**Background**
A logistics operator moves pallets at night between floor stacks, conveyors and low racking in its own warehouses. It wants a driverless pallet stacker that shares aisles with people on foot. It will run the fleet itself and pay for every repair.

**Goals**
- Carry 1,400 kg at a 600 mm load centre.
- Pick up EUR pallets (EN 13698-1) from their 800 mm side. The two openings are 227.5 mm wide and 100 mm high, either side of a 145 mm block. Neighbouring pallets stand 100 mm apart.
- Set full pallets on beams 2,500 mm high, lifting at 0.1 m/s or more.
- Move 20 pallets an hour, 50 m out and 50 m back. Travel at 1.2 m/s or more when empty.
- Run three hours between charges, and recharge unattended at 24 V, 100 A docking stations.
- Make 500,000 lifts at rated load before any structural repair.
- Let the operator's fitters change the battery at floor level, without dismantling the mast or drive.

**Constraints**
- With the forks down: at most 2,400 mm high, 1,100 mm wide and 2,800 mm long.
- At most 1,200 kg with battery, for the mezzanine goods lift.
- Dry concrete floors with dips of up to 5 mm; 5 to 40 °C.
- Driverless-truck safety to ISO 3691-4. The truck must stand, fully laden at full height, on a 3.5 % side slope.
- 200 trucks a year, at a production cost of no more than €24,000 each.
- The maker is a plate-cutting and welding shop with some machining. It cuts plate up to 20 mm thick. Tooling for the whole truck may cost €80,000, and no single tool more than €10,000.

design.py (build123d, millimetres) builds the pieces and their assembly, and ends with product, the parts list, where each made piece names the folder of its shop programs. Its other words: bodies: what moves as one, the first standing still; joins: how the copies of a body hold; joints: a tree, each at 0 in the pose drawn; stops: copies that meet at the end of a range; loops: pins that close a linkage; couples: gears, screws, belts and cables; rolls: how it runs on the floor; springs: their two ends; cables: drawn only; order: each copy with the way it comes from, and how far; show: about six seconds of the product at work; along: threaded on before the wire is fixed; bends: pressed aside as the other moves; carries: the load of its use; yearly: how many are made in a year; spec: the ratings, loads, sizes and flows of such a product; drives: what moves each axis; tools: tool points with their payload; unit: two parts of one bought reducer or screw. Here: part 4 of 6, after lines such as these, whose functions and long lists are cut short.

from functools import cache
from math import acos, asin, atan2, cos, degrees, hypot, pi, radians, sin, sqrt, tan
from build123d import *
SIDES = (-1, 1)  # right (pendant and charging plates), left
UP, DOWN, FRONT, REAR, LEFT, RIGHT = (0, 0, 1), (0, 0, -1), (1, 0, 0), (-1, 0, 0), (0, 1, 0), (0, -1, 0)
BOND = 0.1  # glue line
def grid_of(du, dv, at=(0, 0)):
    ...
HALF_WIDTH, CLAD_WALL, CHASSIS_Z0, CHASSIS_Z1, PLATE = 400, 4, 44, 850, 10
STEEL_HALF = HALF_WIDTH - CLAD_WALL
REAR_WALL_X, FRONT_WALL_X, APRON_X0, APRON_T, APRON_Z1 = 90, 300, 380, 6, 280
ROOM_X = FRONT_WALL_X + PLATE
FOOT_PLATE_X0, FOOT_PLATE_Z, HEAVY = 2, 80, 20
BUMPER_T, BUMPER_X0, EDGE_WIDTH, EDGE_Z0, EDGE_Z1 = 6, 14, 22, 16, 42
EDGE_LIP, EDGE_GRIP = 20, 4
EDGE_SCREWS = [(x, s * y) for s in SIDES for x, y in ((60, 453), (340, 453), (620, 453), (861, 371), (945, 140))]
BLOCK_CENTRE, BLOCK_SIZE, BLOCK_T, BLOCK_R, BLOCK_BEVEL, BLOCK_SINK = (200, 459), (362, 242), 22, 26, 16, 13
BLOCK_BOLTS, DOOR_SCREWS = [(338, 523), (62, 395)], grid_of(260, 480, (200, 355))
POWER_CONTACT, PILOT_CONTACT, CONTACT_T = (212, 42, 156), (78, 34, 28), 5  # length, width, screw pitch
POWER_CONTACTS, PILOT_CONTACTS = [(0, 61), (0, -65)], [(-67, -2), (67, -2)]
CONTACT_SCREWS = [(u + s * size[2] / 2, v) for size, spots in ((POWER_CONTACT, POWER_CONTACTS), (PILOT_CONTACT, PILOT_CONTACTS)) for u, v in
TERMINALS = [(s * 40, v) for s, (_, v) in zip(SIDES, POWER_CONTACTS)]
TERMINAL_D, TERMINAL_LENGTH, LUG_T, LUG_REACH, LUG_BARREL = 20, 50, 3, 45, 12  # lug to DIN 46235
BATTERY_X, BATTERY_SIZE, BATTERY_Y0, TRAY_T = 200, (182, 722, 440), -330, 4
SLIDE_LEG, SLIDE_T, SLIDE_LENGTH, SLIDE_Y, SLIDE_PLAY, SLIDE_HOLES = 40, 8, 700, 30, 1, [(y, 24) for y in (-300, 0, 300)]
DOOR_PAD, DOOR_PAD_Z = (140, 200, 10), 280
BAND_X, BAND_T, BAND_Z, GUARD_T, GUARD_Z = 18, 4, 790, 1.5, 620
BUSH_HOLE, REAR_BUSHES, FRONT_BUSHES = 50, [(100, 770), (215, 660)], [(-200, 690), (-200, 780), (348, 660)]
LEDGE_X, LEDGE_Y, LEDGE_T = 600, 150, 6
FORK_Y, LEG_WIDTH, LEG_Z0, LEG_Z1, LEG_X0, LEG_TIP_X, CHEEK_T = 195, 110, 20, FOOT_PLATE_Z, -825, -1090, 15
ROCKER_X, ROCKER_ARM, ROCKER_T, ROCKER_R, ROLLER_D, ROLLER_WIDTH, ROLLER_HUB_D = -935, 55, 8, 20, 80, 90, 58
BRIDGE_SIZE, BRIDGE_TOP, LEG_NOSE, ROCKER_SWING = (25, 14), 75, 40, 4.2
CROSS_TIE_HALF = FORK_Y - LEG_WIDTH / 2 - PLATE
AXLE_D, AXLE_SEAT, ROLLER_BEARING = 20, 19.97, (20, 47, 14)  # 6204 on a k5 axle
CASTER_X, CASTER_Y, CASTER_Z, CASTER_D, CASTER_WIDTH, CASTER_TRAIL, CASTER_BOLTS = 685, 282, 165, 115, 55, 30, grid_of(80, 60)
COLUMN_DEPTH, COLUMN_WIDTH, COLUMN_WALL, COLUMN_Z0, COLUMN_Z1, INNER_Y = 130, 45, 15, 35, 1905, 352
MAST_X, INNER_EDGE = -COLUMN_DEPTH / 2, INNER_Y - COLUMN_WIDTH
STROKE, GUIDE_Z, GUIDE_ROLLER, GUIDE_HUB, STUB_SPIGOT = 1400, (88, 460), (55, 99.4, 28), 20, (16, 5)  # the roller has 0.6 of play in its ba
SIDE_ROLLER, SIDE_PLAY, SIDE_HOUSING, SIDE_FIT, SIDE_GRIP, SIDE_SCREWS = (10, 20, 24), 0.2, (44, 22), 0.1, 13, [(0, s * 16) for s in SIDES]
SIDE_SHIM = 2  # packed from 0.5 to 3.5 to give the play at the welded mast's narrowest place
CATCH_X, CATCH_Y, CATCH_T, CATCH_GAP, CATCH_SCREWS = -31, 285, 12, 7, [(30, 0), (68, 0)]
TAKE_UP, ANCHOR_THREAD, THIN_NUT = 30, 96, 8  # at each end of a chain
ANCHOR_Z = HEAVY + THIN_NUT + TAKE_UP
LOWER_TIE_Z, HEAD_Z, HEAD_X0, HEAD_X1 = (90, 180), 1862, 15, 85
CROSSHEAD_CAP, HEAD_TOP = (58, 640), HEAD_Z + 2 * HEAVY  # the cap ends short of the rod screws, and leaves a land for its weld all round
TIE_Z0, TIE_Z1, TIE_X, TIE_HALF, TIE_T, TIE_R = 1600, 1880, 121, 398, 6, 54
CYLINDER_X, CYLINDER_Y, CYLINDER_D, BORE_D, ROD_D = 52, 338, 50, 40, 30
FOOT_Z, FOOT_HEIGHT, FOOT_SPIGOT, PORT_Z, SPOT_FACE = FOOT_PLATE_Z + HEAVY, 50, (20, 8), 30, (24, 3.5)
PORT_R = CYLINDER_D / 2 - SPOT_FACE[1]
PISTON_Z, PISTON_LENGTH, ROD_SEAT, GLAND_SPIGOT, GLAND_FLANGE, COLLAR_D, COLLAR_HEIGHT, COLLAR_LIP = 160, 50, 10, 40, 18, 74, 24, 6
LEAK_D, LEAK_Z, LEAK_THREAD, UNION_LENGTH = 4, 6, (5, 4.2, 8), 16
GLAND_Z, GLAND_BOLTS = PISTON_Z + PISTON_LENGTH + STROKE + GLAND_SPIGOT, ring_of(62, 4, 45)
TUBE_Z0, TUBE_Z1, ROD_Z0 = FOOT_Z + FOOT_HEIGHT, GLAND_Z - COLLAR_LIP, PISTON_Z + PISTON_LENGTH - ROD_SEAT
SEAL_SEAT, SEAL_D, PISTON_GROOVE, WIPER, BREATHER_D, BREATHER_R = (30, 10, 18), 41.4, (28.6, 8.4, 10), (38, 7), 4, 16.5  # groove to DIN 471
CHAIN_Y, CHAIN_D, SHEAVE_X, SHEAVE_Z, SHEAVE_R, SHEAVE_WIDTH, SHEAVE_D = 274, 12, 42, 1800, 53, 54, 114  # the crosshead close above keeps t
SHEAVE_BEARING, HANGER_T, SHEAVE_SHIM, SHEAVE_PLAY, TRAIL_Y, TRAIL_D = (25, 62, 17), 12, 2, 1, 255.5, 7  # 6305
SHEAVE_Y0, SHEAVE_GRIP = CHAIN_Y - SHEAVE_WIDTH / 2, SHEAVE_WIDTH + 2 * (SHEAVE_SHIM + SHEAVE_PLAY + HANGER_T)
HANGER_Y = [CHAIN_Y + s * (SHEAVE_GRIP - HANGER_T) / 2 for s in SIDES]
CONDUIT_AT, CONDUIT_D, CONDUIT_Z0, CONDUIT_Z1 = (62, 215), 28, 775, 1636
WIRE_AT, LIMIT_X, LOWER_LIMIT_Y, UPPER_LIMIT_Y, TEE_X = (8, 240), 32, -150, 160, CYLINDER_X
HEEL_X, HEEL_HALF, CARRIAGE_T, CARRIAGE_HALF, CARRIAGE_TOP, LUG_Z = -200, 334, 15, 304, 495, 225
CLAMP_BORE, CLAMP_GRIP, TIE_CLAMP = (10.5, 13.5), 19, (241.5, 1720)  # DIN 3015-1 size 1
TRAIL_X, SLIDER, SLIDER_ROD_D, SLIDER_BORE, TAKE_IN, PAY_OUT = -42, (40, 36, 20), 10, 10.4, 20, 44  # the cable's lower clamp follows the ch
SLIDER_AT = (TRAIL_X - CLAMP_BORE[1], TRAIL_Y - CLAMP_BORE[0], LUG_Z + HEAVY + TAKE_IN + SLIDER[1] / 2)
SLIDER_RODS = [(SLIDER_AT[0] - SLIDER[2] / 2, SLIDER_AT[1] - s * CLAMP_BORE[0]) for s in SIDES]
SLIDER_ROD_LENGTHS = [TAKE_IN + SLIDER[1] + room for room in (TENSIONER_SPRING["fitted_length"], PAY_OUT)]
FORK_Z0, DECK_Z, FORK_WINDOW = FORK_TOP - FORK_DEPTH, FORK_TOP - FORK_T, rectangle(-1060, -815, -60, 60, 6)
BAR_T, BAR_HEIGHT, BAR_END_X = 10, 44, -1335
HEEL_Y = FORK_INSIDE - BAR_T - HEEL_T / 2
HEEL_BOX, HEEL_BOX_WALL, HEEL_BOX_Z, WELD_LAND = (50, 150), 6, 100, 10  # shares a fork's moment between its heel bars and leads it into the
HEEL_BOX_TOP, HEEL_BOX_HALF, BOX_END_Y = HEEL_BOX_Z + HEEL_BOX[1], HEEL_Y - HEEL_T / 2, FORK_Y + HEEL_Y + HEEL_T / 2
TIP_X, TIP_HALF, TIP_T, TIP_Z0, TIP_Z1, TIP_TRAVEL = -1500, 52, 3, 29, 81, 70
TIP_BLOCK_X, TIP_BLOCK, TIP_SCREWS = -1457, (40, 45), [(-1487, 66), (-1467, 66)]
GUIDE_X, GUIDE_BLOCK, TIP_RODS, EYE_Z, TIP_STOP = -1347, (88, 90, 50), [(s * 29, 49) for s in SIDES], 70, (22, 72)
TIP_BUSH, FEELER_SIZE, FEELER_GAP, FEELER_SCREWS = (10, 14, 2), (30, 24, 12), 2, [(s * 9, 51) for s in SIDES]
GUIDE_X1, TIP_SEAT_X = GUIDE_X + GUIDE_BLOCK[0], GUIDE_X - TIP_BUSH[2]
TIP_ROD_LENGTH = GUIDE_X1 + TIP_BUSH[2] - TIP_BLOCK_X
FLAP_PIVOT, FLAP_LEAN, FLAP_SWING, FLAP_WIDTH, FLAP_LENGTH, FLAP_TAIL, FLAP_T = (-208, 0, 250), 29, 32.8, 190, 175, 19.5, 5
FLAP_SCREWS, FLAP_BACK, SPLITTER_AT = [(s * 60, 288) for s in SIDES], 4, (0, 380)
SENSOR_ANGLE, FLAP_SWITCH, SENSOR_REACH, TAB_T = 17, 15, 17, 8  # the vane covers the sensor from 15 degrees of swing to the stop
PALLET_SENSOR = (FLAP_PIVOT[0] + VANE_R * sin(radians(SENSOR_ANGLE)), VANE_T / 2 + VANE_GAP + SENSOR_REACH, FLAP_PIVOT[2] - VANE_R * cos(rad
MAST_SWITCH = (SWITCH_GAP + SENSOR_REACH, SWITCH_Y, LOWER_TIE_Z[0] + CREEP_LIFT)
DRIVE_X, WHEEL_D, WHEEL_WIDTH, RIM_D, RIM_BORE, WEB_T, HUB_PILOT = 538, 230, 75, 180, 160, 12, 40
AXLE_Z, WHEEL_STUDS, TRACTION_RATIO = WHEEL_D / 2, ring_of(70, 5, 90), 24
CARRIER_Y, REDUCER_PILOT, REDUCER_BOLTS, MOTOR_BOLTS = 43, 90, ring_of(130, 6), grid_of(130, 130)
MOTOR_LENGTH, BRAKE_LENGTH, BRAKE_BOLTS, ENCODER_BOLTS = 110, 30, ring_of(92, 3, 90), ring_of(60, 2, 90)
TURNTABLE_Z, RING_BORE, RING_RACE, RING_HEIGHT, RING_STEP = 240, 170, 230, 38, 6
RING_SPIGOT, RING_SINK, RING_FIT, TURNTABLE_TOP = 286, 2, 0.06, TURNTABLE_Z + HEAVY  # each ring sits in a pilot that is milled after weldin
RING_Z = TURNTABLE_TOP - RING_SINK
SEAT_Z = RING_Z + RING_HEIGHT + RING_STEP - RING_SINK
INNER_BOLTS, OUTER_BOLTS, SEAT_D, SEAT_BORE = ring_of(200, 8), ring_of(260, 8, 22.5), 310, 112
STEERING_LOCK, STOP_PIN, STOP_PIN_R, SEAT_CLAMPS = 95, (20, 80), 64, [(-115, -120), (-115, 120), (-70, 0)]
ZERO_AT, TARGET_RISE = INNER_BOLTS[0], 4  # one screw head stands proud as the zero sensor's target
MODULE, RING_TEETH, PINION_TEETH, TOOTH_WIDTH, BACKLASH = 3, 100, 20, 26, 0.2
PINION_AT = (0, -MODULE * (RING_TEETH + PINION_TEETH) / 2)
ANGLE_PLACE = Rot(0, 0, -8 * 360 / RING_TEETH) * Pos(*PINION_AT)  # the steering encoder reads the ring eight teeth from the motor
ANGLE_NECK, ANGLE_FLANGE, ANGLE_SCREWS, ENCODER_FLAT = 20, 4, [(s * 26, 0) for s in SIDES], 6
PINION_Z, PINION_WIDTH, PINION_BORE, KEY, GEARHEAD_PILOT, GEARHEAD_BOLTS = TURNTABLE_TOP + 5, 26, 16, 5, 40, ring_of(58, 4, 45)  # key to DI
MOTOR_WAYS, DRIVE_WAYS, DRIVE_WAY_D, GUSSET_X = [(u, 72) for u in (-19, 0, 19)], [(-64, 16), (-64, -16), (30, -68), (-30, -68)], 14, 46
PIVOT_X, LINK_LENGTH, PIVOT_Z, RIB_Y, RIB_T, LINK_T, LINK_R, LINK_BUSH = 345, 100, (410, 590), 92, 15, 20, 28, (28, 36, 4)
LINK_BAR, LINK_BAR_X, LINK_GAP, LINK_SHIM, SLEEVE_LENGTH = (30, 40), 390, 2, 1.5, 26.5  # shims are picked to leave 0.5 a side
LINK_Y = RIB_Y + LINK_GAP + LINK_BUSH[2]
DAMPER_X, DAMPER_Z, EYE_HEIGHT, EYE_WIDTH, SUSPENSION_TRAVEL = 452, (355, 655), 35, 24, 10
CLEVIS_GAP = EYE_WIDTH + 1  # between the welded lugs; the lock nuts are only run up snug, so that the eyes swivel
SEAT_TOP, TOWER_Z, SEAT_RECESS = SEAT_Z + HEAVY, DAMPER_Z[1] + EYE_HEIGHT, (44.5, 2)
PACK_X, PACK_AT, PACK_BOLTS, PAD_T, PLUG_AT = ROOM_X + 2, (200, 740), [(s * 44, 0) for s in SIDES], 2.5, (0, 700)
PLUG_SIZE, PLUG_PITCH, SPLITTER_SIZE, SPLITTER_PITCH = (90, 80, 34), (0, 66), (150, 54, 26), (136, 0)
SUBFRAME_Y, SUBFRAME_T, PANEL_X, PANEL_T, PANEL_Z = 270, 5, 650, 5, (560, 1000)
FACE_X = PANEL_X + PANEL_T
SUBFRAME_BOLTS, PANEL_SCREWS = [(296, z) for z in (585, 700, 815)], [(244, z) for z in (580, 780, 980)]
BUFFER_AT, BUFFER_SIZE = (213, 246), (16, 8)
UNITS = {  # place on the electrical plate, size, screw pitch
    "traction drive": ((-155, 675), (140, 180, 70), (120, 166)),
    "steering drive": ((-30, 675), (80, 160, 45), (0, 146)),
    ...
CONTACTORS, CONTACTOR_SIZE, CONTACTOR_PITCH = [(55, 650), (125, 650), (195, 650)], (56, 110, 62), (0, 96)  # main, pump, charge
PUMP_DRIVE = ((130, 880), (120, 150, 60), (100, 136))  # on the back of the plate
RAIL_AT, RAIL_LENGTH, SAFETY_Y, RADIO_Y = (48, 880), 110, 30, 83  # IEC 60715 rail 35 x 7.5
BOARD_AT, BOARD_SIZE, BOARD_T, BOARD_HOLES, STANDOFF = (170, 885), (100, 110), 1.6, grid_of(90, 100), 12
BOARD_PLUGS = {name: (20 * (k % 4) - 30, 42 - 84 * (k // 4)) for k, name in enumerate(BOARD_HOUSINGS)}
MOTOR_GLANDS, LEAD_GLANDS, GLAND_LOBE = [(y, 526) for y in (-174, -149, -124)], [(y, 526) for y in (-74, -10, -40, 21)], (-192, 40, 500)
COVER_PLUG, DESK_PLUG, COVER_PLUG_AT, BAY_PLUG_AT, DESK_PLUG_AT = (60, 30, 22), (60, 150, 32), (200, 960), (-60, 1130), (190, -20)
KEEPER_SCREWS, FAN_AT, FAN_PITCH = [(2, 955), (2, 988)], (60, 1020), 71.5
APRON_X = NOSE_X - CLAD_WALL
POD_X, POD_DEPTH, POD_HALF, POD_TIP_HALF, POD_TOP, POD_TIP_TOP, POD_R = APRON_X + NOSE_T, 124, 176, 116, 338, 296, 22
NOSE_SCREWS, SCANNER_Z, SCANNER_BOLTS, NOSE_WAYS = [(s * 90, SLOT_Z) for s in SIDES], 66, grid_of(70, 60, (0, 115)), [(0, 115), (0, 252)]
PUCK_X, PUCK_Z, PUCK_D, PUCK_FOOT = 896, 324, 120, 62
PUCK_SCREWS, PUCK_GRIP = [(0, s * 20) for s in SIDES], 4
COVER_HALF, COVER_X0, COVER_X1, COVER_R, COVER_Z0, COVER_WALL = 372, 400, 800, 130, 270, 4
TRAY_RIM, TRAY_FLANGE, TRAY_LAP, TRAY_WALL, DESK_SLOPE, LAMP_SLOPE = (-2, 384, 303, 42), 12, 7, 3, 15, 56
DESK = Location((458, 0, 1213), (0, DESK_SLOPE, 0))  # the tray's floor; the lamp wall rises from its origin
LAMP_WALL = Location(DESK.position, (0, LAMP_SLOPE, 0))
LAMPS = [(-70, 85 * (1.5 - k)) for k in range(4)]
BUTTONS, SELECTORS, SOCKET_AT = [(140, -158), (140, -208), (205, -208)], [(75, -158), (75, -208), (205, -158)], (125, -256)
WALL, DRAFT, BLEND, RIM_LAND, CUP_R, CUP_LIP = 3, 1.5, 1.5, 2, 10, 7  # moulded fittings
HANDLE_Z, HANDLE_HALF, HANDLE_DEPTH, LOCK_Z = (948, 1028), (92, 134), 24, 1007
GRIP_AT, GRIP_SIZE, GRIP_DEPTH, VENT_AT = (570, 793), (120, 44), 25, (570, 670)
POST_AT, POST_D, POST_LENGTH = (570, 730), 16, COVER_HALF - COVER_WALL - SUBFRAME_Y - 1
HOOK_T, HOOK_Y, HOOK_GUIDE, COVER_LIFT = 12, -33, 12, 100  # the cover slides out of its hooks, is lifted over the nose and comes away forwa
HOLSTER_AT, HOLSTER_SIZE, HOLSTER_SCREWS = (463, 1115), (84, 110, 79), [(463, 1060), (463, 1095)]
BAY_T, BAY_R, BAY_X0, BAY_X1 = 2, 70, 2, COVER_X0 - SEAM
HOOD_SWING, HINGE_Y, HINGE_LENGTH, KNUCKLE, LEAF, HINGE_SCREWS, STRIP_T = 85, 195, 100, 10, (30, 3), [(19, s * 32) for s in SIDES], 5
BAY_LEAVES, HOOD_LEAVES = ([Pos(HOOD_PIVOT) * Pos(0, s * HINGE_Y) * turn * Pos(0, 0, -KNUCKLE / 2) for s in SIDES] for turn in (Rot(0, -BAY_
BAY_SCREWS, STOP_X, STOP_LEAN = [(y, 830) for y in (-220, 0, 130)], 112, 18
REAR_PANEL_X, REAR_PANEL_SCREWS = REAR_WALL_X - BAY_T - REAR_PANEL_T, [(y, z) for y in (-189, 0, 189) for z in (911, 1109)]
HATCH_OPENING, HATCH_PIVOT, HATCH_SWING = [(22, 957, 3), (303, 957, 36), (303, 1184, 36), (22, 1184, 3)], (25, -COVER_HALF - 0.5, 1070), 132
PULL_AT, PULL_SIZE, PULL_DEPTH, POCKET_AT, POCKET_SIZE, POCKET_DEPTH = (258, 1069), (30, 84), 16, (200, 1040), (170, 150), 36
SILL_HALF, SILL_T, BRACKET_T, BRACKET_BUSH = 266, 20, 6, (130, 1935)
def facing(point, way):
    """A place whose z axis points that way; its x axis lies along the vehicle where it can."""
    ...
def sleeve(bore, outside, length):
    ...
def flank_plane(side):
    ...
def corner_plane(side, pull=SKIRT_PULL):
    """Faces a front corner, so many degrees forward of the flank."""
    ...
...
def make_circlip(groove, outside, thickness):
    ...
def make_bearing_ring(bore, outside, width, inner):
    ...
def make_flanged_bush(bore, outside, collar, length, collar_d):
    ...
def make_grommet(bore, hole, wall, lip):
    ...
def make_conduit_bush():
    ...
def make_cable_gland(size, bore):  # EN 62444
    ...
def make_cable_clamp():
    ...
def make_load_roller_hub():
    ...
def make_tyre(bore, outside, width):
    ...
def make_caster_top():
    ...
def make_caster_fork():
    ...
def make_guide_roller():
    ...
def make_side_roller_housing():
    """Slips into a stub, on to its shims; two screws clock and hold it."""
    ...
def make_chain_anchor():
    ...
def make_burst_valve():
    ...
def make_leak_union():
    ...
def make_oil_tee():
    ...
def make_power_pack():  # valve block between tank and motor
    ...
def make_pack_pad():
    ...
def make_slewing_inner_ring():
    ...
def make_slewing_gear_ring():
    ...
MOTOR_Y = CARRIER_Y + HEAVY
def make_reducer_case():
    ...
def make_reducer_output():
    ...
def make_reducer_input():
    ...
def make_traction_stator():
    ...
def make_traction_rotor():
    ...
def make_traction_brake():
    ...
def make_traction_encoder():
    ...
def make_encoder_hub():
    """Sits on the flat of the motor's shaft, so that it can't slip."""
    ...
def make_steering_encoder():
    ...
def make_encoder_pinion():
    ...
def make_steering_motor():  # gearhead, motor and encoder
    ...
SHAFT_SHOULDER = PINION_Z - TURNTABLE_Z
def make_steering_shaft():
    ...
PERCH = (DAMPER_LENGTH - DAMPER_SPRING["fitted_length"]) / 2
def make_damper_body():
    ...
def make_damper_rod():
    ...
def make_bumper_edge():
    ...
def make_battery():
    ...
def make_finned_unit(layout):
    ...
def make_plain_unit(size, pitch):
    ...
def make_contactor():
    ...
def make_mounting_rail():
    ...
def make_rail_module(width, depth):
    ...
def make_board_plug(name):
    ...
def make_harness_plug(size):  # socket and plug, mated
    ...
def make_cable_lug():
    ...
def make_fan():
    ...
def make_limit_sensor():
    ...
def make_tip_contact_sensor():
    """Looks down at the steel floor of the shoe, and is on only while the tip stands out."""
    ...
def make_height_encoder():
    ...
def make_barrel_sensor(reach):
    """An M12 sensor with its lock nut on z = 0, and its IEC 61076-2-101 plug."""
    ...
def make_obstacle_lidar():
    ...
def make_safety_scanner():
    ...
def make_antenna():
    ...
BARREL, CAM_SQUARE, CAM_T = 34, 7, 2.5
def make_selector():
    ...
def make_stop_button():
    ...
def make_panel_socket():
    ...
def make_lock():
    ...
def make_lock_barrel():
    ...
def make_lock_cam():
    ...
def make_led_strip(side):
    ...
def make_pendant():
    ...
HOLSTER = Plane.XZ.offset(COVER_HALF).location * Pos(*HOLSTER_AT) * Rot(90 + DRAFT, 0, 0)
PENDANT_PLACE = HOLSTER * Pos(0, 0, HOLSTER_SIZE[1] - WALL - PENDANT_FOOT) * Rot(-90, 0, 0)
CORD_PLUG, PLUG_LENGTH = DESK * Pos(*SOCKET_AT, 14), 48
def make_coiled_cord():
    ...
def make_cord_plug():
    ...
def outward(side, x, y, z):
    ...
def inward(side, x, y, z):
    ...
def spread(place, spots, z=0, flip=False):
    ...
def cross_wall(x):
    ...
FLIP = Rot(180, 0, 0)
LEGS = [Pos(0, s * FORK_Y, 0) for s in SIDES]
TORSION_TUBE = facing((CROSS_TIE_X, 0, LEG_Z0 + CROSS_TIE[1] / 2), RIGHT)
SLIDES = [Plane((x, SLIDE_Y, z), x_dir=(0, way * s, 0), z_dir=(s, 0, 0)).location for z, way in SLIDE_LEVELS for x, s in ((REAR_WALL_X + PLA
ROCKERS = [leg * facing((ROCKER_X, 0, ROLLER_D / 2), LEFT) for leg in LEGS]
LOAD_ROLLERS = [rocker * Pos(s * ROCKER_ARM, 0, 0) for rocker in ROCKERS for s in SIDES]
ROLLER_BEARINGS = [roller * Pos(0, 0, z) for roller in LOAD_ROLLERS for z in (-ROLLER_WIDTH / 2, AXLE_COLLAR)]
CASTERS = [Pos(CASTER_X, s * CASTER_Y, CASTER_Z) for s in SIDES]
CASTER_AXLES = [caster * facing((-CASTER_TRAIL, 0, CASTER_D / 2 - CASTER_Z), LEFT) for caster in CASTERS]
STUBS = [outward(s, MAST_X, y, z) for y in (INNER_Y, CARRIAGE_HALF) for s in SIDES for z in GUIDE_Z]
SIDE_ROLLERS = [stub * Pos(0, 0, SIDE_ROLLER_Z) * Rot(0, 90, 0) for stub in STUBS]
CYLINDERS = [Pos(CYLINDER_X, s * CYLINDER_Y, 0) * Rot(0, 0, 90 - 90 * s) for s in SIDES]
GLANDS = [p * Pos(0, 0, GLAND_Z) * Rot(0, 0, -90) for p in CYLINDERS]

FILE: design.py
LEAK_UNIONS = [p * cross_wall(COLLAR_D / 2) * Pos(0, LEAK_Z) for p in GLANDS]
SHEAVES = [outward(s, SHEAVE_X, SHEAVE_Y0, SHEAVE_Z) for s in SIDES]
SHEAVE_BEARINGS = [sheave * Pos(0, 0, z) for sheave in SHEAVES for z in (0, SHEAVE_WIDTH - SHEAVE_BEARING[2])]
SHEAVE_PINS = [inward(s, SHEAVE_X, HANGER_Y[1] + HANGER_T / 2, SHEAVE_Z) for s in SIDES]
ANCHORS = [Pos(SHEAVE_X + way * SHEAVE_R, s * CHAIN_Y, z) for way, z in ((1, TIE_Z0), (-1, LUG_Z)) for s in SIDES]
TIP_GUIDES = [leg * cross_wall(GUIDE_X1) for leg in LEGS]
HEEL_BOXES, BOX_ENDS = ([outward(s, HEEL_X + CARRIAGE_T + HEEL_BOX[0] / 2, y, HEEL_BOX_Z + HEEL_BOX[1] / 2) for s in SIDES] for y in (FORK_Y, BOX_END_Y))
FLAP_HINGE = facing(FLAP_PIVOT, LEFT)
FLAP = FLAP_HINGE * Rot(0, 0, FLAP_LEAN)
DRIVE, AXLE = Pos(DRIVE_X, 0, 0), facing((DRIVE_X, 0, AXLE_Z), LEFT)
RING_SEATS = spread(DRIVE, INNER_BOLTS, RING_Z + RING_HEIGHT - 9)
STEERING_MOTOR = DRIVE * Pos(*PINION_AT, TURNTABLE_Z)
PINION = STEERING_MOTOR * Rot(0, 0, 180 / PINION_TEETH)
STEERING_ENCODER = DRIVE * ANGLE_PLACE * Pos(0, 0, TURNTABLE_Z)
LINK_PIVOTS = [outward(s, x, RIB_Y, z) for z in PIVOT_Z for s in SIDES for x in (PIVOT_X, PIVOT_X + LINK_LENGTH)]
PANEL = cross_wall(FACE_X)
BLOCK = flank_plane(-1).location * Pos(*BLOCK_CENTRE)
CONTACT_POSTS = spread(BLOCK, TERMINALS, BLOCK_T, True)
LUGS = [post * Pos(0, 0, TERMINAL_LENGTH) * Rot(0, 0, 90 + 90 * s) for post, s in zip(CONTACT_POSTS, SIDES)]
KNUCKLES = [leaf * Pos(0, 0, KNUCKLE / 2) * Rot(90, 0, 0) for leaf in BAY_LEAVES + HOOD_LEAVES]
BOARD_HEADERS = {name: cross_wall(PANEL_X + STANDOFF + BOARD_T) * Pos(*BOARD_AT) * Pos(*spot) for name, spot in BOARD_PLUGS.items()}
COVER_PLUGS = [cross_wall(COVER_X1 - COVER_WALL) * Pos(*COVER_PLUG_AT) * FLIP, cross_wall(REAR_WALL_X) * Pos(*BAY_PLUG_AT)]
RIGHT_WALL = Plane.XZ.offset(COVER_HALF).location
GRIPS = [outward(s, GRIP_AT[0], COVER_HALF, GRIP_AT[1]) for s in SIDES]
POCKET = outward(1, POCKET_AT[0], COVER_HALF, POCKET_AT[1])
SOCKETS = [DESK * Pos(*SOCKET_AT), POCKET * Pos(0, 0, TRAY_WALL - POCKET_DEPTH)]
STOPS = [shoulder(s, 90 - STOP_LEAN, STOP_X) for s in SIDES]
LOCK = cross_wall(COVER_X1 + WALL) * Pos(0, LOCK_Z)
PANEL_DEVICES = [*spread(LAMP_WALL, LAMPS), *spread(DESK, BUTTONS + SELECTORS), *SOCKETS]
RING_NUT_D = 29
RING_NUTS = [*[(p, TRAY_WALL) for p in PANEL_DEVICES], *[(p, BAY_R + 0.04 - sqrt((BAY_R - BAY_T) ** 2 - RING_NUT_D ** 2 / 4)) for p in STOPS], (LOCK, WALL + COVER_WALL)]
BUSHES = [*spread(cross_wall(REAR_WALL_X + PLATE), REAR_BUSHES), *spread(cross_wall(ROOM_X), FRONT_BUSHES)]
CLAMPS = [facing((TIE_X - TIE_T, *TIE_CLAMP), REAR), facing(SLIDER_AT, FRONT)]
ROD_HEADS = [Pos(*spot, LUG_Z + HEAVY + length) for spot, length in zip(SLIDER_RODS, SLIDER_ROD_LENGTHS)]
SLIDER_SEAT = Pos(*SLIDER_RODS[0], SLIDER_AT[2] + SLIDER[1] / 2)
LIMITS = [Pos(LIMIT_X, LOWER_LIMIT_Y, FOOT_Z), Pos(LIMIT_X, UPPER_LIMIT_Y, TIE_Z0 + HEAVY)]

if __name__ == "__main__":
    leg, leg_nose, leg_cheek, leg_bridge, caster_plate, cover_ledge = make_leg(), make_leg_nose(), make_leg_cheek(), make_leg_bridge(), make_caster_plate(), make_cover_ledge()
    suspension_rib, damper_lug, seat_upright, link_arm, link_bar = make_suspension_rib(), make_damper_lug(), make_seat_upright(), make_link_arm(), make_link_bar()
    outer_column, inner_column, sheave_hanger, roller_stub, carriage_stop = make_outer_column(), make_inner_column(), make_sheave_hanger(), make_roller_stub(), make_carriage_stop()
    guide_hub, guide_roller, side_housing = make_bearing_ring(*GUIDE_ROLLER[:2], GUIDE_HUB, True), make_guide_roller(), make_side_roller_housing()
    side_roller, cross_tie_end, battery_slide = sleeve(SIDE_ROLLER[0] + 0.05, *SIDE_ROLLER[1:]), make_cross_tie_end(), make_battery_slide()
    side_shim, heel_box, heel_box_end, leak_union = make_side_shim(), make_heel_box(), make_heel_box_end(), make_leak_union()
    rocker_plate, rocker_pin, roller_axle, roller_hub, rocker_screw = make_rocker_plate(), make_rocker_pin(), make_roller_axle(), make_load_roller_hub(), make_set_screw(8, 25)
    roller_tread, caster_top, caster_fork, caster_wheel = make_tyre(ROLLER_HUB_D, ROLLER_D, ROLLER_WIDTH), make_caster_top(), make_caster_fork(), make_tyre(15.1, CASTER_D, CASTER_WIDTH)
    roller_rings, sheave_rings = ([make_bearing_ring(*size, inner) for inner in (True, False)] for size in (ROLLER_BEARING, SHEAVE_BEARING))
    guide_circlip, sheave_circlip = make_circlip(STUB_GROOVE[0], 63, 2), make_circlip(SHEAVE_PIN_GROOVE[0], 30, 1.2)
    sheave_shim, sheave_spacer = sleeve(25.1, 35, SHEAVE_SHIM), sleeve(25.1, 35, SHEAVE_WIDTH - 2 * SHEAVE_BEARING[2])
    sheave, sheave_pin, chain_anchor, burst_valve, carrier_gusset = make_sheave(), make_sheave_pin(), make_chain_anchor(), make_burst_valve(), make_carrier_gusset()
    foot, tube, collar, gland, piston, rod = make_cylinder_foot(), make_cylinder_tube(), make_cylinder_collar(), make_cylinder_gland(), make_piston(), make_piston_rod()
    piston_seal, piston_circlip, rod_wiper = sleeve(SEAL_SEAT[0], SEAL_D, SEAL_SEAT[2] - SEAL_SEAT[1]), make_circlip(PISTON_GROOVE[0], 37, 1.5), sleeve(ROD_D - 0.8, WIPER[0] + 0.6, WIPER[1])
    carriage_cheek, chain_lug, fork, fork_bar, heel_bar = make_carriage_cheek(), make_chain_lug(), make_fork(), make_fork_bar(), make_heel_bar()
    tip_guide, tip_shoe, tip_block, tip_spring, tip_stop = make_tip_guide(), make_tip_shoe(), make_tip_block(), make_tip_spring(), make_spacer_bolt(6, GUIDE_X - TIP_BLOCK_X - TIP_TRAVEL)
    tip_rod, tip_bush = make_shoulder_screw(TIP_BUSH[0], TIP_ROD_LENGTH, 8, 13, 16, 7), make_flanged_bush(TIP_BUSH[0] + 0.1, *TIP_BUSH[1:], 12, 19)
    link_sleeve, link_shim, link_bush = make_link_sleeve(), sleeve(LINK_BUSH[0] + 0.1, 40, LINK_SHIM), make_flanged_bush(*LINK_BUSH, 18, 44)
    ring_nut, standoff, contactor, limit_sensor = sleeve(22, RING_NUT_D, 6), sleeve(3, 4.2, STANDOFF), make_contactor(), make_limit_sensor()
    side_grip, cover_post, stop_saddle, stop_button, selector, panel_socket = make_side_grip(), make_cover_post(), make_stop_saddle(), make_stop_button(), make_selector(), make_panel_socket()
    antenna, roller_shim, contact_post, cable_lug = make_antenna(), sleeve(20.1, 28, 1.5), make_contact_post(), make_cable_lug()
    fixed_leaf, moving_leaf, hinge_strip, hood_pad, cover_hook = make_hood_hinge(False), make_hood_hinge(True), make_hinge_strip(), make_hood_pad(), make_cover_hook()

    assembly = Compound(children=[
        Pos(REAR_WALL_X, 0, 0) * make_rear_bulkhead(),  # Rear bulkhead-1
        Pos(FRONT_WALL_X, 0, 0) * make_front_bulkhead(),  # Front bulkhead-1
        *[p * leg for p in LEGS],  # Leg
        *[p * Pos(LEG_TIP_X, 0, 0) * leg_nose for p in LEGS],  # Leg nose
        *[p * Pos(0, s * (LEG_WIDTH + CHEEK_T) / 2, 0) * leg_cheek for p in LEGS for s in SIDES],  # Leg cheek
        *[p * Pos(ROCKER_X, 0, BRIDGE_TOP) * leg_bridge for p in LEGS],  # Leg bridge
        TORSION_TUBE * make_cross_tie(),  # Cross tie-1
        *[TORSION_TUBE * Pos(0, 0, z) * cross_tie_end for z in (CROSS_TIE_HALF, -CROSS_TIE_HALF - PLATE)],  # Cross tie end
        Pos(0, PLATE / 2 - STEEL_HALF, 0) * make_right_side_plate(),  # Right side plate-1
        Pos(0, STEEL_HALF - PLATE / 2, 0) * make_left_side_plate(),  # Left side plate-1
        cross_wall(BAND_X) * make_rear_band(),  # Rear band-1
        cross_wall(BAND_X + BAND_T - GUARD_T) * make_rear_guard(),  # Rear guard-1
        Location() * make_apron(),  # Apron-1
        Pos(0, 0, CHASSIS_Z0 - BUMPER_T) * make_bumper_plate(),  # Bumper plate-1
        *[p * Pos(0, 0, RIB_T / 2) * Rot(90 - 90 * s, 0, 0) * caster_plate for p, s in zip(CASTERS, SIDES)],  # Caster plate
        *[Pos(LEDGE_X, s * (STEEL_HALF - APRON_T), COVER_Z0) * Rot(0, 0, 90 - 90 * s) * cover_ledge for s in SIDES],  # Cover ledge
        *[Pos(APRON_X - APRON_T, s * LEDGE_Y, COVER_Z0) * Rot(0, 0, -90) * cover_ledge for s in SIDES],  # Cover ledge
        Pos(0, 0, FOOT_PLATE_Z) * make_foot_plate(),  # Foot plate-1
        Pos(0, 0, LEG_Z1) * make_battery_tray(),  # Battery tray-1
        *[Pos(0, s * (RIB_Y - RIB_T / 2), 0) * suspension_rib for s in SIDES],  # Suspension rib
        Pos(DAMPER_X, 0, TOWER_Z) * make_spring_bridge(),  # Spring bridge-1
        *[p * Pos(0, s * (CLEVIS_GAP + PLATE) / 2, 0) * damper_lug for p in (Pos(DAMPER_X, 0, TOWER_Z) * FLIP, Pos(DAMPER_X, 0, SEAT_TOP)) for s in SIDES],  # Damper lug
        *[Pos(MAST_X, s * HALF_WIDTH, 0) * Rot(0, 0, 90 + 90 * s) * outer_column for s in SIDES],  # Outer column
        Location() * make_top_tie(),  # Top tie-1
        Pos(0, 0, TIE_Z0) * make_anchor_shelf(),  # Anchor shelf-1
        Pos(*CONDUIT_AT, CONDUIT_Z0) * make_conduit(),  # Conduit-1
        Pos(*CONDUIT_AT, CONDUIT_Z0 + 18) * make_conduit_tab(),  # Conduit tab-1

        *[p * Pos(0, 0, z) * rocker_plate for p in ROCKERS for z in (-AXLE_HALF, AXLE_HALF - ROCKER_T)],  # Rocker plate
        *[p * rocker_pin for p in ROCKERS],  # Rocker pin

        *[p * Pos(ROCKER_X, 0, BRIDGE_TOP - 1) * rocker_screw for p in LEGS],  # Rocker set screw
        *[p * roller_axle for p in LOAD_ROLLERS],  # Roller axle
        *[p * Pos(0, 0, z) * roller_shim for p in LOAD_ROLLERS for z in (ROCKER_T - AXLE_HALF, ROLLER_WIDTH / 2)],  # Roller shim
        *[p * roller_hub for p in LOAD_ROLLERS],  # Load roller hub
        *[p * roller_tread for p in LOAD_ROLLERS],  # Load roller tread
        *[p * roller_rings[0] for p in ROLLER_BEARINGS],  # Roller bearing inner
        *[p * roller_rings[1] for p in ROLLER_BEARINGS],  # Roller bearing outer
        *[p * caster_top for p in CASTERS],  # Caster top
        *[p * caster_fork for p in CASTERS],  # Caster fork
        *[p * caster_wheel for p in CASTER_AXLES],  # Caster wheel
        *[p * make_cap_screw(8, 25) for c in CASTERS for p in spread(c, CASTER_BOLTS, RIB_T)],  # Caster screw

        *[p * Pos(0, 0, FOOT_Z) * foot for p in CYLINDERS],  # Cylinder foot
        *[p * Pos(0, 0, TUBE_Z0) * tube for p in CYLINDERS],  # Cylinder tube
        *[p * Pos(0, 0, GLAND_Z) * collar for p in CYLINDERS],  # Cylinder collar
        *[p * gland for p in GLANDS],  # Cylinder gland
        *[p * leak_union for p in LEAK_UNIONS],  # Leak union
        *[p * make_cap_screw(6, 30) for c in CYLINDERS for p in spread(c, GLAND_BOLTS, GLAND_Z + GLAND_FLANGE)],  # Gland screw
        *[p * Pos(0, 0, GLAND_Z + GLAND_FLANGE - WIPER[1]) * rod_wiper for p in CYLINDERS],  # Rod wiper
        *[p * Pos(0, 0, PISTON_Z) * piston for p in CYLINDERS],  # Piston
        *[p * Pos(0, 0, PISTON_Z + SEAL_SEAT[1]) * piston_seal for p in CYLINDERS],  # Piston seal
        *[p * Pos(0, 0, PISTON_Z + SEAL_SEAT[1]) * FLIP * piston_circlip for p in CYLINDERS],  # Piston circlip
        *[p * Pos(0, 0, ROD_Z0) * rod for p in CYLINDERS],  # Piston rod
        *[p * Pos(0, 0, ROD_Z0 + 19) * make_set_screw(12, 35) for p in CYLINDERS],  # Piston stud
        *[p * Pos(0, 0, HEAD_Z + HEAVY) * make_cap_screw(12, 40) for p in CYLINDERS],  # Rod screw
        *[p * Pos(0, 0, FOOT_PLATE_Z) * FLIP * make_cap_screw(10, 25) for p in CYLINDERS],  # Foot screw
        *[inward(s, CYLINDER_X, CYLINDER_Y - PORT_R, FOOT_Z + PORT_Z) * burst_valve for s in SIDES],  # Burst valve
        Pos(TEE_X, 0, FOOT_Z) * make_oil_tee(),  # Oil tee-1
        *[p * make_cap_screw(5, 20) for p in spread(Location(), TEE_SCREWS, FOOT_Z + 8)],  # Tee screw
        Pos(PACK_X, *PACK_AT) * make_power_pack(),  # Power pack-1
        Pos(ROOM_X, *PACK_AT) * make_pack_pad(),  # Pack pad-1
        *[p * make_washer(10) for p in spread(cross_wall(ROOM_X) * Pos(*PACK_AT), PACK_BOLTS)],  # Pack spacer
        *[p * make_cap_screw(10, 35) for p in spread(cross_wall(FRONT_WALL_X) * Pos(*PACK_AT), PACK_BOLTS, flip=True)],  # Pack screw

        *[Pos(MAST_X, s * INNER_Y, 0) * Rot(0, 0, 90 + 90 * s) * inner_column for s in SIDES],  # Inner column
        Location() * make_lower_tie(),  # Lower tie-1
        Pos(0, 0, HEAD_Z) * make_crosshead(),  # Crosshead-1
        Pos(0, 0, HEAD_Z + HEAVY) * make_crosshead_cap(),  # Crosshead cap-1
        Pos(SHEAVE_X, 0, HEAD_Z) * make_crosshead_rib(),  # Crosshead rib-1
        *[Pos(SHEAVE_X, s * y, SHEAVE_Z) * sheave_hanger for s in SIDES for y in HANGER_Y],  # Sheave hanger
        *[p * roller_stub for p in STUBS],  # Roller stub
        *[p * Pos(0, 0, STUB_SEAT) * guide_hub for p in STUBS],  # Guide roller inner
        *[p * guide_roller for p in STUBS],  # Guide roller outer
        *[p * Pos(0, 0, STUB_GROOVE[1]) * guide_circlip for p in STUBS],  # Guide circlip
        *[p * Pos(0, 0, STUB_FLOOR) * side_shim for p in STUBS],  # Side shim
        *[p * side_housing for p in STUBS],  # Side roller housing
        *[p * make_cap_screw(4, 20) for stub in STUBS for p in spread(stub, SIDE_SCREWS, STUB_FLOOR + SIDE_SHIM + SIDE_GRIP)],  # Side roller screw
        *[p * Pos(0, 0, -SIDE_ROLLER[2] / 2) * side_roller for p in SIDE_ROLLERS],  # Side roller
        *[Pos(0, s * CATCH_Y, HEAD_TOP) * carriage_stop for s in SIDES],  # Carriage stop
        *[p * make_cap_screw(8, 25) for s in SIDES for p in spread(Pos(0, s * CATCH_Y), CATCH_SCREWS, HEAD_TOP + CATCH_T)],  # Carriage stop screw
        *[p * sheave for p in SHEAVES],  # Sheave
        *[p * sheave_rings[0] for p in SHEAVE_BEARINGS],  # Sheave bearing inner
        *[p * sheave_rings[1] for p in SHEAVE_BEARINGS],  # Sheave bearing outer
        *[p * Pos(0, 0, SHEAVE_BEARING[2]) * sheave_spacer for p in SHEAVES],  # Sheave spacer
        *[p * Pos(0, 0, z) * sheave_shim for p in SHEAVES for z in (-SHEAVE_SHIM, SHEAVE_WIDTH)],  # Sheave shim
        *[p * Pos(0, 0, SHEAVE_GRIP) * sheave_shim for p in SHEAVE_PINS],  # Sheave shim
        *[p * sheave_pin for p in SHEAVE_PINS],  # Sheave pin
        *[p * Pos(0, 0, SHEAVE_PIN_GROOVE[1]) * sheave_circlip for p in SHEAVE_PINS],  # Sheave circlip
        *[p * Pos(0, 0, ANCHOR_Z) * chain_anchor for p in ANCHORS],  # Chain anchor
        *[p * FLIP * make_nut(16) for p in ANCHORS],  # Anchor nut
        *[p * Pos(0, 0, z) * make_nut(16, THIN_NUT) for z in (HEAVY, -NUT[16][1] - THIN_NUT) for p in ANCHORS],  # Anchor lock nut
        *[p * limit_sensor for p in LIMITS],  # Limit sensor
        *[p * make_cap_screw(5, 35) for sensor in LIMITS for p in spread(sensor * Pos(-LIMIT_X, 0), limit_screws(0), 25)],  # Limit screw
        facing(MAST_SWITCH, FRONT) * make_switch_post(),  # Switch post-1
        facing(MAST_SWITCH, FRONT) * make_barrel_sensor(SENSOR_REACH),  # Mast switch-1
        Pos(*WIRE_AT, FOOT_Z) * make_height_encoder(),  # Height encoder-1
        *[p * make_cap_screw(5, 16) for p in spread(Location(), ENCODER_SCREWS, FOOT_Z + 5)],  # Height encoder screw

        Pos(HEEL_X, 0, 0) * make_carriage_plate(),  # Carriage plate-1
        *[Pos(0, s * (CARRIAGE_HALF - CARRIAGE_T / 2), 0) * carriage_cheek for s in SIDES],  # Carriage cheek
        *[p * Pos(0, 0, HEAVY / 2) * Rot(90 - 90 * s, 0, 0) * chain_lug for p, s in zip(ANCHORS[2:], SIDES)],  # Chain lug
        *[p * fork for p in LEGS],  # Fork
        *[p * Pos(0, 0, FORK_Z0 + BAR_HEIGHT / 2) * Rot(90 - 90 * s, 0, 0) * fork_bar for p in LEGS for s in SIDES],  # Fork bar
        *[p * Pos(0, s * HEEL_Y, 0) * heel_bar for p in LEGS for s in SIDES],  # Heel bar
        *[p * heel_box for p in HEEL_BOXES],  # Heel box
        *[p * heel_box_end for p in BOX_ENDS],  # Heel box end
        *[p * Pos(GUIDE_X, 0, 0) * tip_guide for p in LEGS],  # Tip guide
        *[p * tip_shoe for p in LEGS],  # Tip shoe
        *[p * Pos(TIP_BLOCK_X, 0, 0) * tip_block for p in LEGS],  # Tip block
        *[p * outward(s, x, TIP_HALF, z) * make_button_screw(5, 12) for s in SIDES for p in LEGS for x, z in TIP_SCREWS],  # Tip screw
        *[p * tip_bush for z, flip in ((0, False), (-GUIDE_BLOCK[0], True)) for guide in TIP_GUIDES for p in spread(guide, TIP_RODS, z, flip)],  # Tip bush
        *[p * tip_rod for guide in TIP_GUIDES for p in spread(guide, TIP_RODS, TIP_BUSH[2])],  # Tip rod
        *[p * tip_spring for leg_place in LEGS for p in spread(leg_place * cross_wall(TIP_BLOCK_X), TIP_RODS)],  # Tip spring
        *[p * cross_wall(GUIDE_X) * Pos(*TIP_STOP) * FLIP * tip_stop for p in LEGS],  # Tip stop
        *[p * Pos(0, EYE_Z) * make_barrel_sensor(50) for p in TIP_GUIDES],  # Tip photo sensor
        *[p * sensor for sensor in [make_tip_contact_sensor()] for p in TIP_GUIDES],  # Tip contact sensor
        *[p * make_cap_screw(4, 20) for guide in TIP_GUIDES for p in spread(guide, FEELER_SCREWS, FEELER_SIZE[2])],  # Tip sensor screw
        FLAP * make_pallet_flap(),  # Pallet flap-1
        FLAP * make_flap_vane(),  # Flap vane-1
        FLAP_HINGE * make_flap_hinge(False),  # Flap hinge fixed leaf-1
        FLAP * make_flap_hinge(True),  # Flap hinge moving leaf-1
        *[p * make_button_screw(5, 12) for p in spread(cross_wall(HEEL_X - 2), FLAP_SCREWS, flip=True)],  # Flap screw
        facing(PALLET_SENSOR, LEFT) * make_sensor_tab(),  # Sensor tab-1
        facing(PALLET_SENSOR, LEFT) * make_barrel_sensor(SENSOR_REACH),  # Pallet sensor-1
        cross_wall(HEEL_X + CARRIAGE_T) * Pos(*SPLITTER_AT) * make_plain_unit(SPLITTER_SIZE, SPLITTER_PITCH),  # Sensor splitter-1
        *[p * make_cap_screw(5, 16) for p in spread(cross_wall(HEEL_X + CARRIAGE_T), unit_screws(SPLITTER_PITCH, SPLITTER_AT), 5)],  # Splitter screw

        *[outward(s, PIVOT_X, LINK_Y, z) * link_arm for z in PIVOT_Z for s in SIDES],  # Link arm
        *[Pos(LINK_BAR_X, 0, z) * link_bar for z in PIVOT_Z],  # Link bar
        *[p * Pos(0, 0, LINK_Y - RIB_Y) * FLIP * link_bush for p in LINK_PIVOTS],  # Link bush
        *[p * link_shim for p in LINK_PIVOTS],  # Link shim
        *[p * link_sleeve for p in LINK_PIVOTS],  # Link sleeve
        *[p * Pos(0, 0, SLEEVE_LENGTH) * make_cap_screw(16, 40) for p in LINK_PIVOTS],  # Link bolt
        DRIVE * Pos(0, 0, SEAT_Z) * make_drive_seat(),  # Drive seat-1
        *[Pos(0, s * (RIB_Y - RIB_T / 2), 0) * seat_upright for s in SIDES],  # Seat upright
        Pos(DAMPER_X, 0, DAMPER_Z[0]) * make_damper_body(),  # Damper body-1
        Pos(DAMPER_X, 0, DAMPER_Z[1]) * FLIP * make_damper_rod(),  # Damper rod-1
        Pos(DAMPER_X, 0, DAMPER_Z[0] + PERCH) * make_damper_spring(),  # Damper spring-1
        Pos(DAMPER_X, 0, DAMPER_Z[1] - PERCH) * make_spring_seat(),  # Spring seat-1
        *[outward(-1, DAMPER_X, CLEVIS_GAP / 2 + PLATE, z) * make_cap_screw(12, 65) for z in DAMPER_Z],  # Damper bolt
        *[outward(1, DAMPER_X, CLEVIS_GAP / 2 + PLATE, z) * make_lock_nut(12) for z in DAMPER_Z],  # Damper nut
        DRIVE * Pos(0, 0, RING_Z) * make_slewing_gear_ring(),  # Slewing gear ring-1
        DRIVE * Pos(0, 0, RING_Z) * make_slewing_inner_ring(),  # Slewing inner ring-1
        *[p * make_cap_screw(8, 35) for p in spread(DRIVE, OUTER_BOLTS, SEAT_TOP)],  # Seat screw
        RING_SEATS[0] * sleeve(8.4, 14, TARGET_RISE),  # Target spacer-1
        *[p * Pos(0, 0, 0 if k else TARGET_RISE) * make_cap_screw(8, 45) for k, p in enumerate(RING_SEATS)],  # Turntable screw
        DRIVE * Pos(*ZERO_AT, SEAT_TOP) * make_barrel_sensor(HEAVY),  # Steering zero sensor-1
        DRIVE * Pos(0, 0, TURNTABLE_Z) * make_turntable(),  # Turntable-1
        DRIVE * Pos(STOP_PIN_R, 0, TURNTABLE_Z) * make_dowel(*STOP_PIN),  # Stop pin-1
        AXLE * Pos(0, 0, CARRIER_Y) * make_wheel_carrier(),  # Wheel carrier-1
        *[DRIVE * Pos(s * GUSSET_X, MOTOR_Y, TURNTABLE_Z) * carrier_gusset for s in SIDES],  # Carrier gusset
        STEERING_MOTOR * make_steering_motor(),  # Steering motor-1
        PINION * make_steering_shaft(),  # Steering shaft-1
        *[p * make_button_screw(5, 30) for p in spread(STEERING_MOTOR, GEARHEAD_BOLTS, HEAVY)],  # Steering motor screw
        PINION * Pos(0, 0, SHAFT_SHOULDER) * make_steering_pinion(),  # Steering pinion-1
        PINION * Pos(0, 0, SHAFT_SHOULDER + PINION_WIDTH) * sleeve(6.6, 22, 2),  # Pinion washer-1
        PINION * Pos(0, 0, SHAFT_SHOULDER + PINION_WIDTH + 2) * make_button_screw(6, 16),  # Pinion screw-1
        STEERING_ENCODER * make_steering_encoder(),  # Steering encoder-1
        STEERING_ENCODER * Rot(0, 0, 180 / PINION_TEETH) * make_encoder_pinion(),  # Encoder pinion-1
        *[p * make_cap_screw(4, 12) for p in spread(STEERING_ENCODER, ANGLE_SCREWS, -ANGLE_FLANGE, True)],  # Steering encoder screw
        AXLE * make_reducer_case(),  # Reducer case-1
        AXLE * make_reducer_output(),  # Reducer output-1
        AXLE * make_reducer_input(),  # Reducer input-1
        *[p * make_cap_screw(8, 30) for p in spread(AXLE, REDUCER_BOLTS, CARRIER_Y - 12, True)],  # Reducer screw
        AXLE * Pos(0, 0, -WHEEL_WIDTH / 2) * make_wheel_hub(),  # Wheel hub-1
        AXLE * make_tyre(RIM_D, WHEEL_D, WHEEL_WIDTH),  # Drive tyre-1
        *[p * make_lock_nut(10) for p in spread(AXLE, WHEEL_STUDS, -WHEEL_WIDTH / 2, True)],  # Wheel nut
        AXLE * Pos(0, 0, MOTOR_Y) * make_traction_stator(),  # Traction stator-1
        AXLE * Pos(0, 0, MOTOR_Y) * make_traction_rotor(),  # Traction rotor-1
        *[p * make_cap_screw(8, 30) for p in spread(AXLE, MOTOR_BOLTS, MOTOR_Y + 12)],  # Traction motor screw
        AXLE * Pos(0, 0, MOTOR_Y + MOTOR_LENGTH) * make_traction_brake(),  # Traction brake-1
        *[p * make_cap_screw(5, 40) for p in spread(AXLE, BRAKE_BOLTS, MOTOR_Y + MOTOR_LENGTH + BRAKE_LENGTH)],  # Brake screw
        AXLE * Pos(0, 0, MOTOR_Y + MOTOR_LENGTH + BRAKE_LENGTH) * make_traction_encoder(),  # Traction encoder-1
        AXLE * Pos(0, 0, MOTOR_Y + MOTOR_LENGTH + BRAKE_LENGTH + 2) * make_encoder_hub(),  # Encoder hub-1
        *[p * make_cap_screw(3, 8) for p in spread(AXLE, ENCODER_BOLTS, MOTOR_Y + MOTOR_LENGTH + BRAKE_LENGTH + 2)],  # Traction encoder screw

        *[p * battery_slide for p in SLIDES],  # Battery slide
        *[p * make_countersunk_screw(6, 16) for slide in SLIDES for p in spread(slide, SLIDE_HOLES, SLIDE_T)],  # Slide screw
        Pos(BATTERY_X, BATTERY_Y0, BATTERY_Z) * make_battery(),  # Battery-1
        cross_wall(REAR_WALL_X + PLATE) * Pos(*PLUG_AT) * make_plain_unit(PLUG_SIZE, PLUG_PITCH),  # Battery plug-1
        *[p * make_cap_screw(5, 12) for p in spread(cross_wall(REAR_WALL_X + PLATE), unit_screws(PLUG_PITCH, PLUG_AT), 5)],  # Plug screw
        *[p * make_grommet(42, BUSH_HOLE, PLATE, 56) for p in BUSHES],  # Cable grommet
        cross_wall(TIE_X - TIE_T) * Pos(*BRACKET_BUSH) * make_grommet(42, BUSH_HOLE, BRACKET_T, 56),  # Head grommet-1
        *[p * make_grommet(11, DRIVE_WAY_D, HEAVY, 17) for p in (*spread(DRIVE, MOTOR_WAYS + DRIVE_WAYS, TURNTABLE_TOP), Pos(TRAIL_X, TRAIL_Y, LUG_Z + HEAVY))],  # Lead grommet
        *[p * make_conduit_bush() for p in (Pos(*CONDUIT_AT, CONDUIT_Z0) * FLIP, Pos(*CONDUIT_AT, CONDUIT_Z1))],  # Conduit bush
        *[p * make_cable_clamp() for p in CLAMPS],  # Cable clamp
        CLAMPS[0] * Pos(0, 0, CLAMP_GRIP) * make_cap_screw(6, 25),  # Clamp screw-1
        CLAMPS[1] * Pos(0, 0, CLAMP_GRIP) * make_cap_screw(6, 35),  # Tensioner screw-1
        CLAMPS[1] * make_tensioner_slider(),  # Tensioner slider-1
        ROD_HEADS[0] * make_shoulder_screw(SLIDER_ROD_D, SLIDER_ROD_LENGTHS[0], 8, 13, 16, 7),  # Tensioner rod-1
        ROD_HEADS[1] * make_shoulder_screw(SLIDER_ROD_D, SLIDER_ROD_LENGTHS[1], 8, 13, 16, 7),  # Tensioner stop-1
        SLIDER_SEAT * make_tensioner_spring(),  # Tensioner spring-1
        Pos(*WIRE_AT, LUG_Z) * FLIP * make_spacer_bolt(4, 12),  # Wire end-1
        *[facing((PANEL_X, *spot), REAR) * make_cable_gland(16, 10) for spot in MOTOR_GLANDS + LEAD_GLANDS],  # Lead gland
        Location() * make_right_subframe(),  # Right subframe-1
        Location() * make_left_subframe(),  # Left subframe-1
        *[cross_wall(ROOM_X + SUBFRAME_T) * Pos(s * y, z) * make_cap_screw(8, 16) for s in SIDES for y, z in SUBFRAME_BOLTS],  # Subframe screw
        *[outward(s, POST_AT[0], SUBFRAME_Y, POST_AT[1]) * cover_post for s in SIDES],  # Cover post
        *[inward(s, POST_AT[0], SUBFRAME_Y - SUBFRAME_T, POST_AT[1]) * make_cap_screw(6, 16) for s in SIDES],  # Post screw
        *[DESK * Pos(BUFFER_AT[0], s * BUFFER_AT[1], -TRAY_WALL - BUFFER_SIZE[1]) * hood_pad for s in SIDES],  # Hood pad
        cross_wall(PANEL_X) * make_electrical_plate(),  # Electrical plate-1
        *[PANEL * Pos(s * y, z) * make_cap_screw(5, 10) for s in SIDES for y, z in PANEL_SCREWS],  # Plate screw
        PANEL * Pos(*UNITS["traction drive"][0]) * make_finned_unit(UNITS["traction drive"]),  # Traction controller-1
        PANEL * Pos(*UNITS["steering drive"][0]) * make_finned_unit(UNITS["steering drive"]),  # Steering controller-1
        PANEL * Pos(*UNITS["converter"][0]) * make_finned_unit(UNITS["converter"]),  # Converter-1
        PANEL * Pos(*UNITS["computer"][0]) * make_finned_unit(UNITS["computer"]),  # Navigation computer-1
        PANEL * Pos(*UNITS["fuse holder"][0]) * make_plain_unit(*UNITS["fuse holder"][1:]),  # Fuse block-1
        *[p * contactor for p in spread(PANEL, CONTACTORS)],  # Contactor
        *[p * make_cap_screw(5, 10) for p in spread(PANEL, UNIT_SCREWS, 5)],  # Unit screw
        cross_wall(PANEL_X) * Pos(*PUMP_DRIVE[0]) * FLIP * make_finned_unit(PUMP_DRIVE),  # Pump controller-1

        *[p * make_cap_screw(5, 10) for p in spread(cross_wall(PANEL_X), PUMP_DRIVE_SCREWS, -5, True)],  # Pump controller screw
        PANEL * Pos(*RAIL_AT) * make_mounting_rail(),  # Mounting rail-1
        *[p * make_button_screw(5, 5) for p in spread(PANEL, RAIL_SCREWS, 1)],  # Rail screw
        PANEL * Pos(SAFETY_Y, RAIL_AT[1]) * make_rail_module(67.5, 110),  # Safety controller-1
        PANEL * Pos(RADIO_Y, RAIL_AT[1]) * make_rail_module(30, 95),  # Wireless client-1
        *[p * standoff for p in spread(cross_wall(PANEL_X), BOARD_POSTS)],  # Board standoff
        cross_wall(PANEL_X + STANDOFF) * Pos(*BOARD_AT) * make_interface_board(),  # Interface board-1
        *[p * make_cap_screw(3, 8) for p in spread(cross_wall(PANEL_X + STANDOFF + BOARD_T), BOARD_POSTS)],  # Board screw
        BOARD_HEADERS["lamps"] * make_board_plug("lamps"),  # Board plug 1x5-1
        BOARD_HEADERS["buttons"] * make_board_plug("buttons"),  # Board plug 1x4-1
        BOARD_HEADERS["signals"] * make_board_plug("signals"),  # Board plug-1
        BOARD_HEADERS["mast"] * make_board_plug("mast"),  # Board plug 1x6-1
        BOARD_HEADERS["supply"] * make_board_plug("supply"),  # Board plug 2x2-1
        BOARD_HEADERS["bus"] * make_board_plug("bus"),  # Board plug 2x6-1
        BOARD_HEADERS["coils"] * make_board_plug("coils"),  # Board plug 2x3-1
        BOARD_HEADERS["carriage"] * make_board_plug("carriage"),  # Board plug 2x5-1
        Location() * make_lock_keeper(),  # Lock keeper-1
        *[p * make_cap_screw(5, 8) for p in spread(PANEL, KEEPER_SCREWS, 3)],  # Keeper screw

        Location() * make_bumper_edge(),  # Bumper edge-1
        *[p * make_cap_screw(5, 10) for p in spread(Location(), EDGE_SCREWS, CHASSIS_Z0 - BUMPER_T - EDGE_GRIP, True)],  # Edge screw
        flank_plane(-1).location * make_right_flank(),  # Right flank-1
        flank_plane(1).location * make_left_flank(),  # Left flank-1
        corner_plane(-1).location * make_right_skirt(),  # Right skirt-1
        corner_plane(1).location * make_left_skirt(),  # Left skirt-1
        BLOCK * make_contact_block(),  # Contact block-1
        *[p * make_washer(10) for p in spread(flank_plane(-1).location, BLOCK_BOLTS, BLOCK_T - BLOCK_SINK)],  # Block washer
        *[p * make_cap_screw(10, 25) for p in spread(flank_plane(-1).location, BLOCK_BOLTS, BLOCK_T - BLOCK_SINK + WASHER[10][2])],  # Block screw
        *[p * plate for plate in [make_power_contact()] for p in spread(BLOCK, POWER_CONTACTS, BLOCK_T)],  # Power contact
        *[p * plate for plate in [make_pilot_contact()] for p in spread(BLOCK, PILOT_CONTACTS, BLOCK_T)],  # Pilot contact
        *[p * make_countersunk_screw(6, 40) for p in spread(BLOCK, CONTACT_SCREWS, BLOCK_T + CONTACT_T)],  # Contact screw
        *[p * make_washer(6) for p in spread(BLOCK, CONTACT_SCREWS, flip=True)],  # Contact washer
        *[p * make_nut(6) for p in spread(BLOCK, CONTACT_SCREWS, -WASHER[6][2], True)],  # Contact nut
        *[p * make_nut(6) for p in spread(BLOCK, CONTACT_SCREWS[5:7], -WASHER[6][2] - NUT[6][1], True)],  # Contact nut
        *[p * contact_post for p in CONTACT_POSTS],  # Contact post
        *[p * cable_lug for p in LUGS],  # Cable lug
        *[p * Pos(0, 0, LUG_T) * washer for washer in [sleeve(*CONE_WASHER)] for p in LUGS],  # Lug washer
        *[p * Pos(0, 0, LUG_T + CONE_WASHER[2]) * make_cap_screw(10, 20) for p in LUGS],  # Lug screw
        Pos(0, HALF_WIDTH, 0) * make_battery_door(),  # Battery door-1
        inward(1, BATTERY_X, HALF_WIDTH, DOOR_PAD_Z) * make_door_pad(),  # Door pad-1
        *[outward(1, x, HALF_WIDTH + 3, z) * make_button_screw(8, 16) for x, z in DOOR_SCREWS],  # Door screw
        cross_wall(APRON_X) * Pos(*NOSE_WAYS[1]) * make_grommet(18, 24, APRON_T, 28),  # Nose grommet-1
        cross_wall(APRON_X) * make_nose_plate(),  # Nose plate-1
        cross_wall(POD_X + BOND) * make_scanner_pod(),  # Scanner pod-1
        *[p * make_washer(6) for p in spread(cross_wall(POD_X), NOSE_SCREWS)],  # Nose washer
        *[p * make_button_screw(6, 16) for p in spread(cross_wall(POD_X), NOSE_SCREWS, WASHER[6][2])],  # Nose screw
        Pos(APRON_X + 52, 0, SCANNER_Z) * make_safety_scanner(),  # Safety scanner-1
        *[p * make_cap_screw(5, 16) for p in spread(cross_wall(APRON_X - APRON_T), SCANNER_BOLTS, flip=True)],  # Scanner screw
        Pos(PUCK_X, 0, PUCK_Z) * make_lidar_seat(),  # Lidar seat-1
        Pos(PUCK_X, 0, PUCK_Z) * make_obstacle_lidar(),  # Obstacle lidar-1
        *[p * make_cap_screw(3, 10) for p in spread(Pos(PUCK_X, 0, PUCK_Z), PUCK_SCREWS, -PUCK_GRIP, True)],  # Obstacle lidar screw

        Location() * make_bay_cover(),  # Bay cover-1
        Pos(REAR_WALL_X - BAY_T, 0, 0) * make_bay_back(),  # Bay back-1
        *[p * make_button_screw(6, 12) for p in spread(cross_wall(REAR_WALL_X - BAY_T), BAY_SCREWS, flip=True)],  # Bay screw
        cross_wall(REAR_PANEL_X) * make_rear_panel(),  # Rear panel-1
        *[p * make_button_screw(4, 8) for p in spread(cross_wall(REAR_PANEL_X), REAR_PANEL_SCREWS, flip=True)],  # Rear panel screw
        cross_wall(REAR_WALL_X - BAY_T) * Pos(*FAN_AT) * make_fan(),  # Fan-1
        *[p * make_button_screw(4, 12) for p in spread(cross_wall(REAR_PANEL_X), grid_of(FAN_PITCH, FAN_PITCH, FAN_AT), flip=True)],  # Fan screw
        RIGHT_WALL * make_hatch(),  # Hatch-1
        RIGHT_WALL * Pos(HATCH_OPENING[1][0] + 3, PULL_AT[1], -BAY_T) * make_hatch_stop(),  # Hatch stop-1
        RIGHT_WALL * Pos(*PULL_AT) * make_hatch_pull(),  # Hatch pull-1
        Pos(HATCH_PIVOT) * make_hatch_hinge(False),  # Hatch hinge fixed leaf-1
        Pos(HATCH_PIVOT) * make_hatch_hinge(True),  # Hatch hinge moving leaf-1
        POCKET * make_service_pocket(),  # Service pocket-1
        *[p * stop_saddle for p in STOPS],  # Stop saddle
        *[p * Pos(0, 0, 3) * stop_button for p in STOPS],  # Stop button
        Location() * make_front_cover(),  # Front cover-1
        lens_place(-1) * make_right_lens(),  # Right lens-1
        lens_place(1) * make_left_lens(),  # Left lens-1
        Location() * make_led_strip(-1),  # Right LED strip-1
        Location() * make_led_strip(1),  # Left LED strip-1
        *[p * side_grip for p in GRIPS],  # Side grip
        *[facing((POST_AT[0], y, POST_AT[1]), RIGHT) * cover_hook for y in (COVER_WALL + HOOK_T - COVER_HALF, COVER_HALF - COVER_WALL)],  # Cover hook
        *[p * make_harness_plug(COVER_PLUG) for p in COVER_PLUGS],  # Cover plug
        cross_wall(COVER_X1) * make_lock_handle(),  # Lock handle-1
        LOCK * make_lock(),  # Lock-1
        LOCK * make_lock_barrel(),  # Lock barrel-1
        LOCK * Pos(0, 0, -BARREL) * make_lock_cam(),  # Lock cam-1
        LOCK * Pos(0, 0, -BARREL - CAM_T) * FLIP * make_button_screw(5, 12),  # Cam screw-1
        HOLSTER * make_holster(),  # Holster-1
        *[p * make_button_screw(4, 12) for p in spread(RIGHT_WALL, HOLSTER_SCREWS, -COVER_WALL, True)],  # Holster screw
        *[p * make_nut(4) for p in spread(RIGHT_WALL, HOLSTER_SCREWS, WALL)],  # Holster nut
        PENDANT_PLACE * make_pendant(),  # Pendant-1
        Location() * make_coiled_cord(),  # Coiled cord-1
        CORD_PLUG * make_cord_plug(),  # Cord plug-1
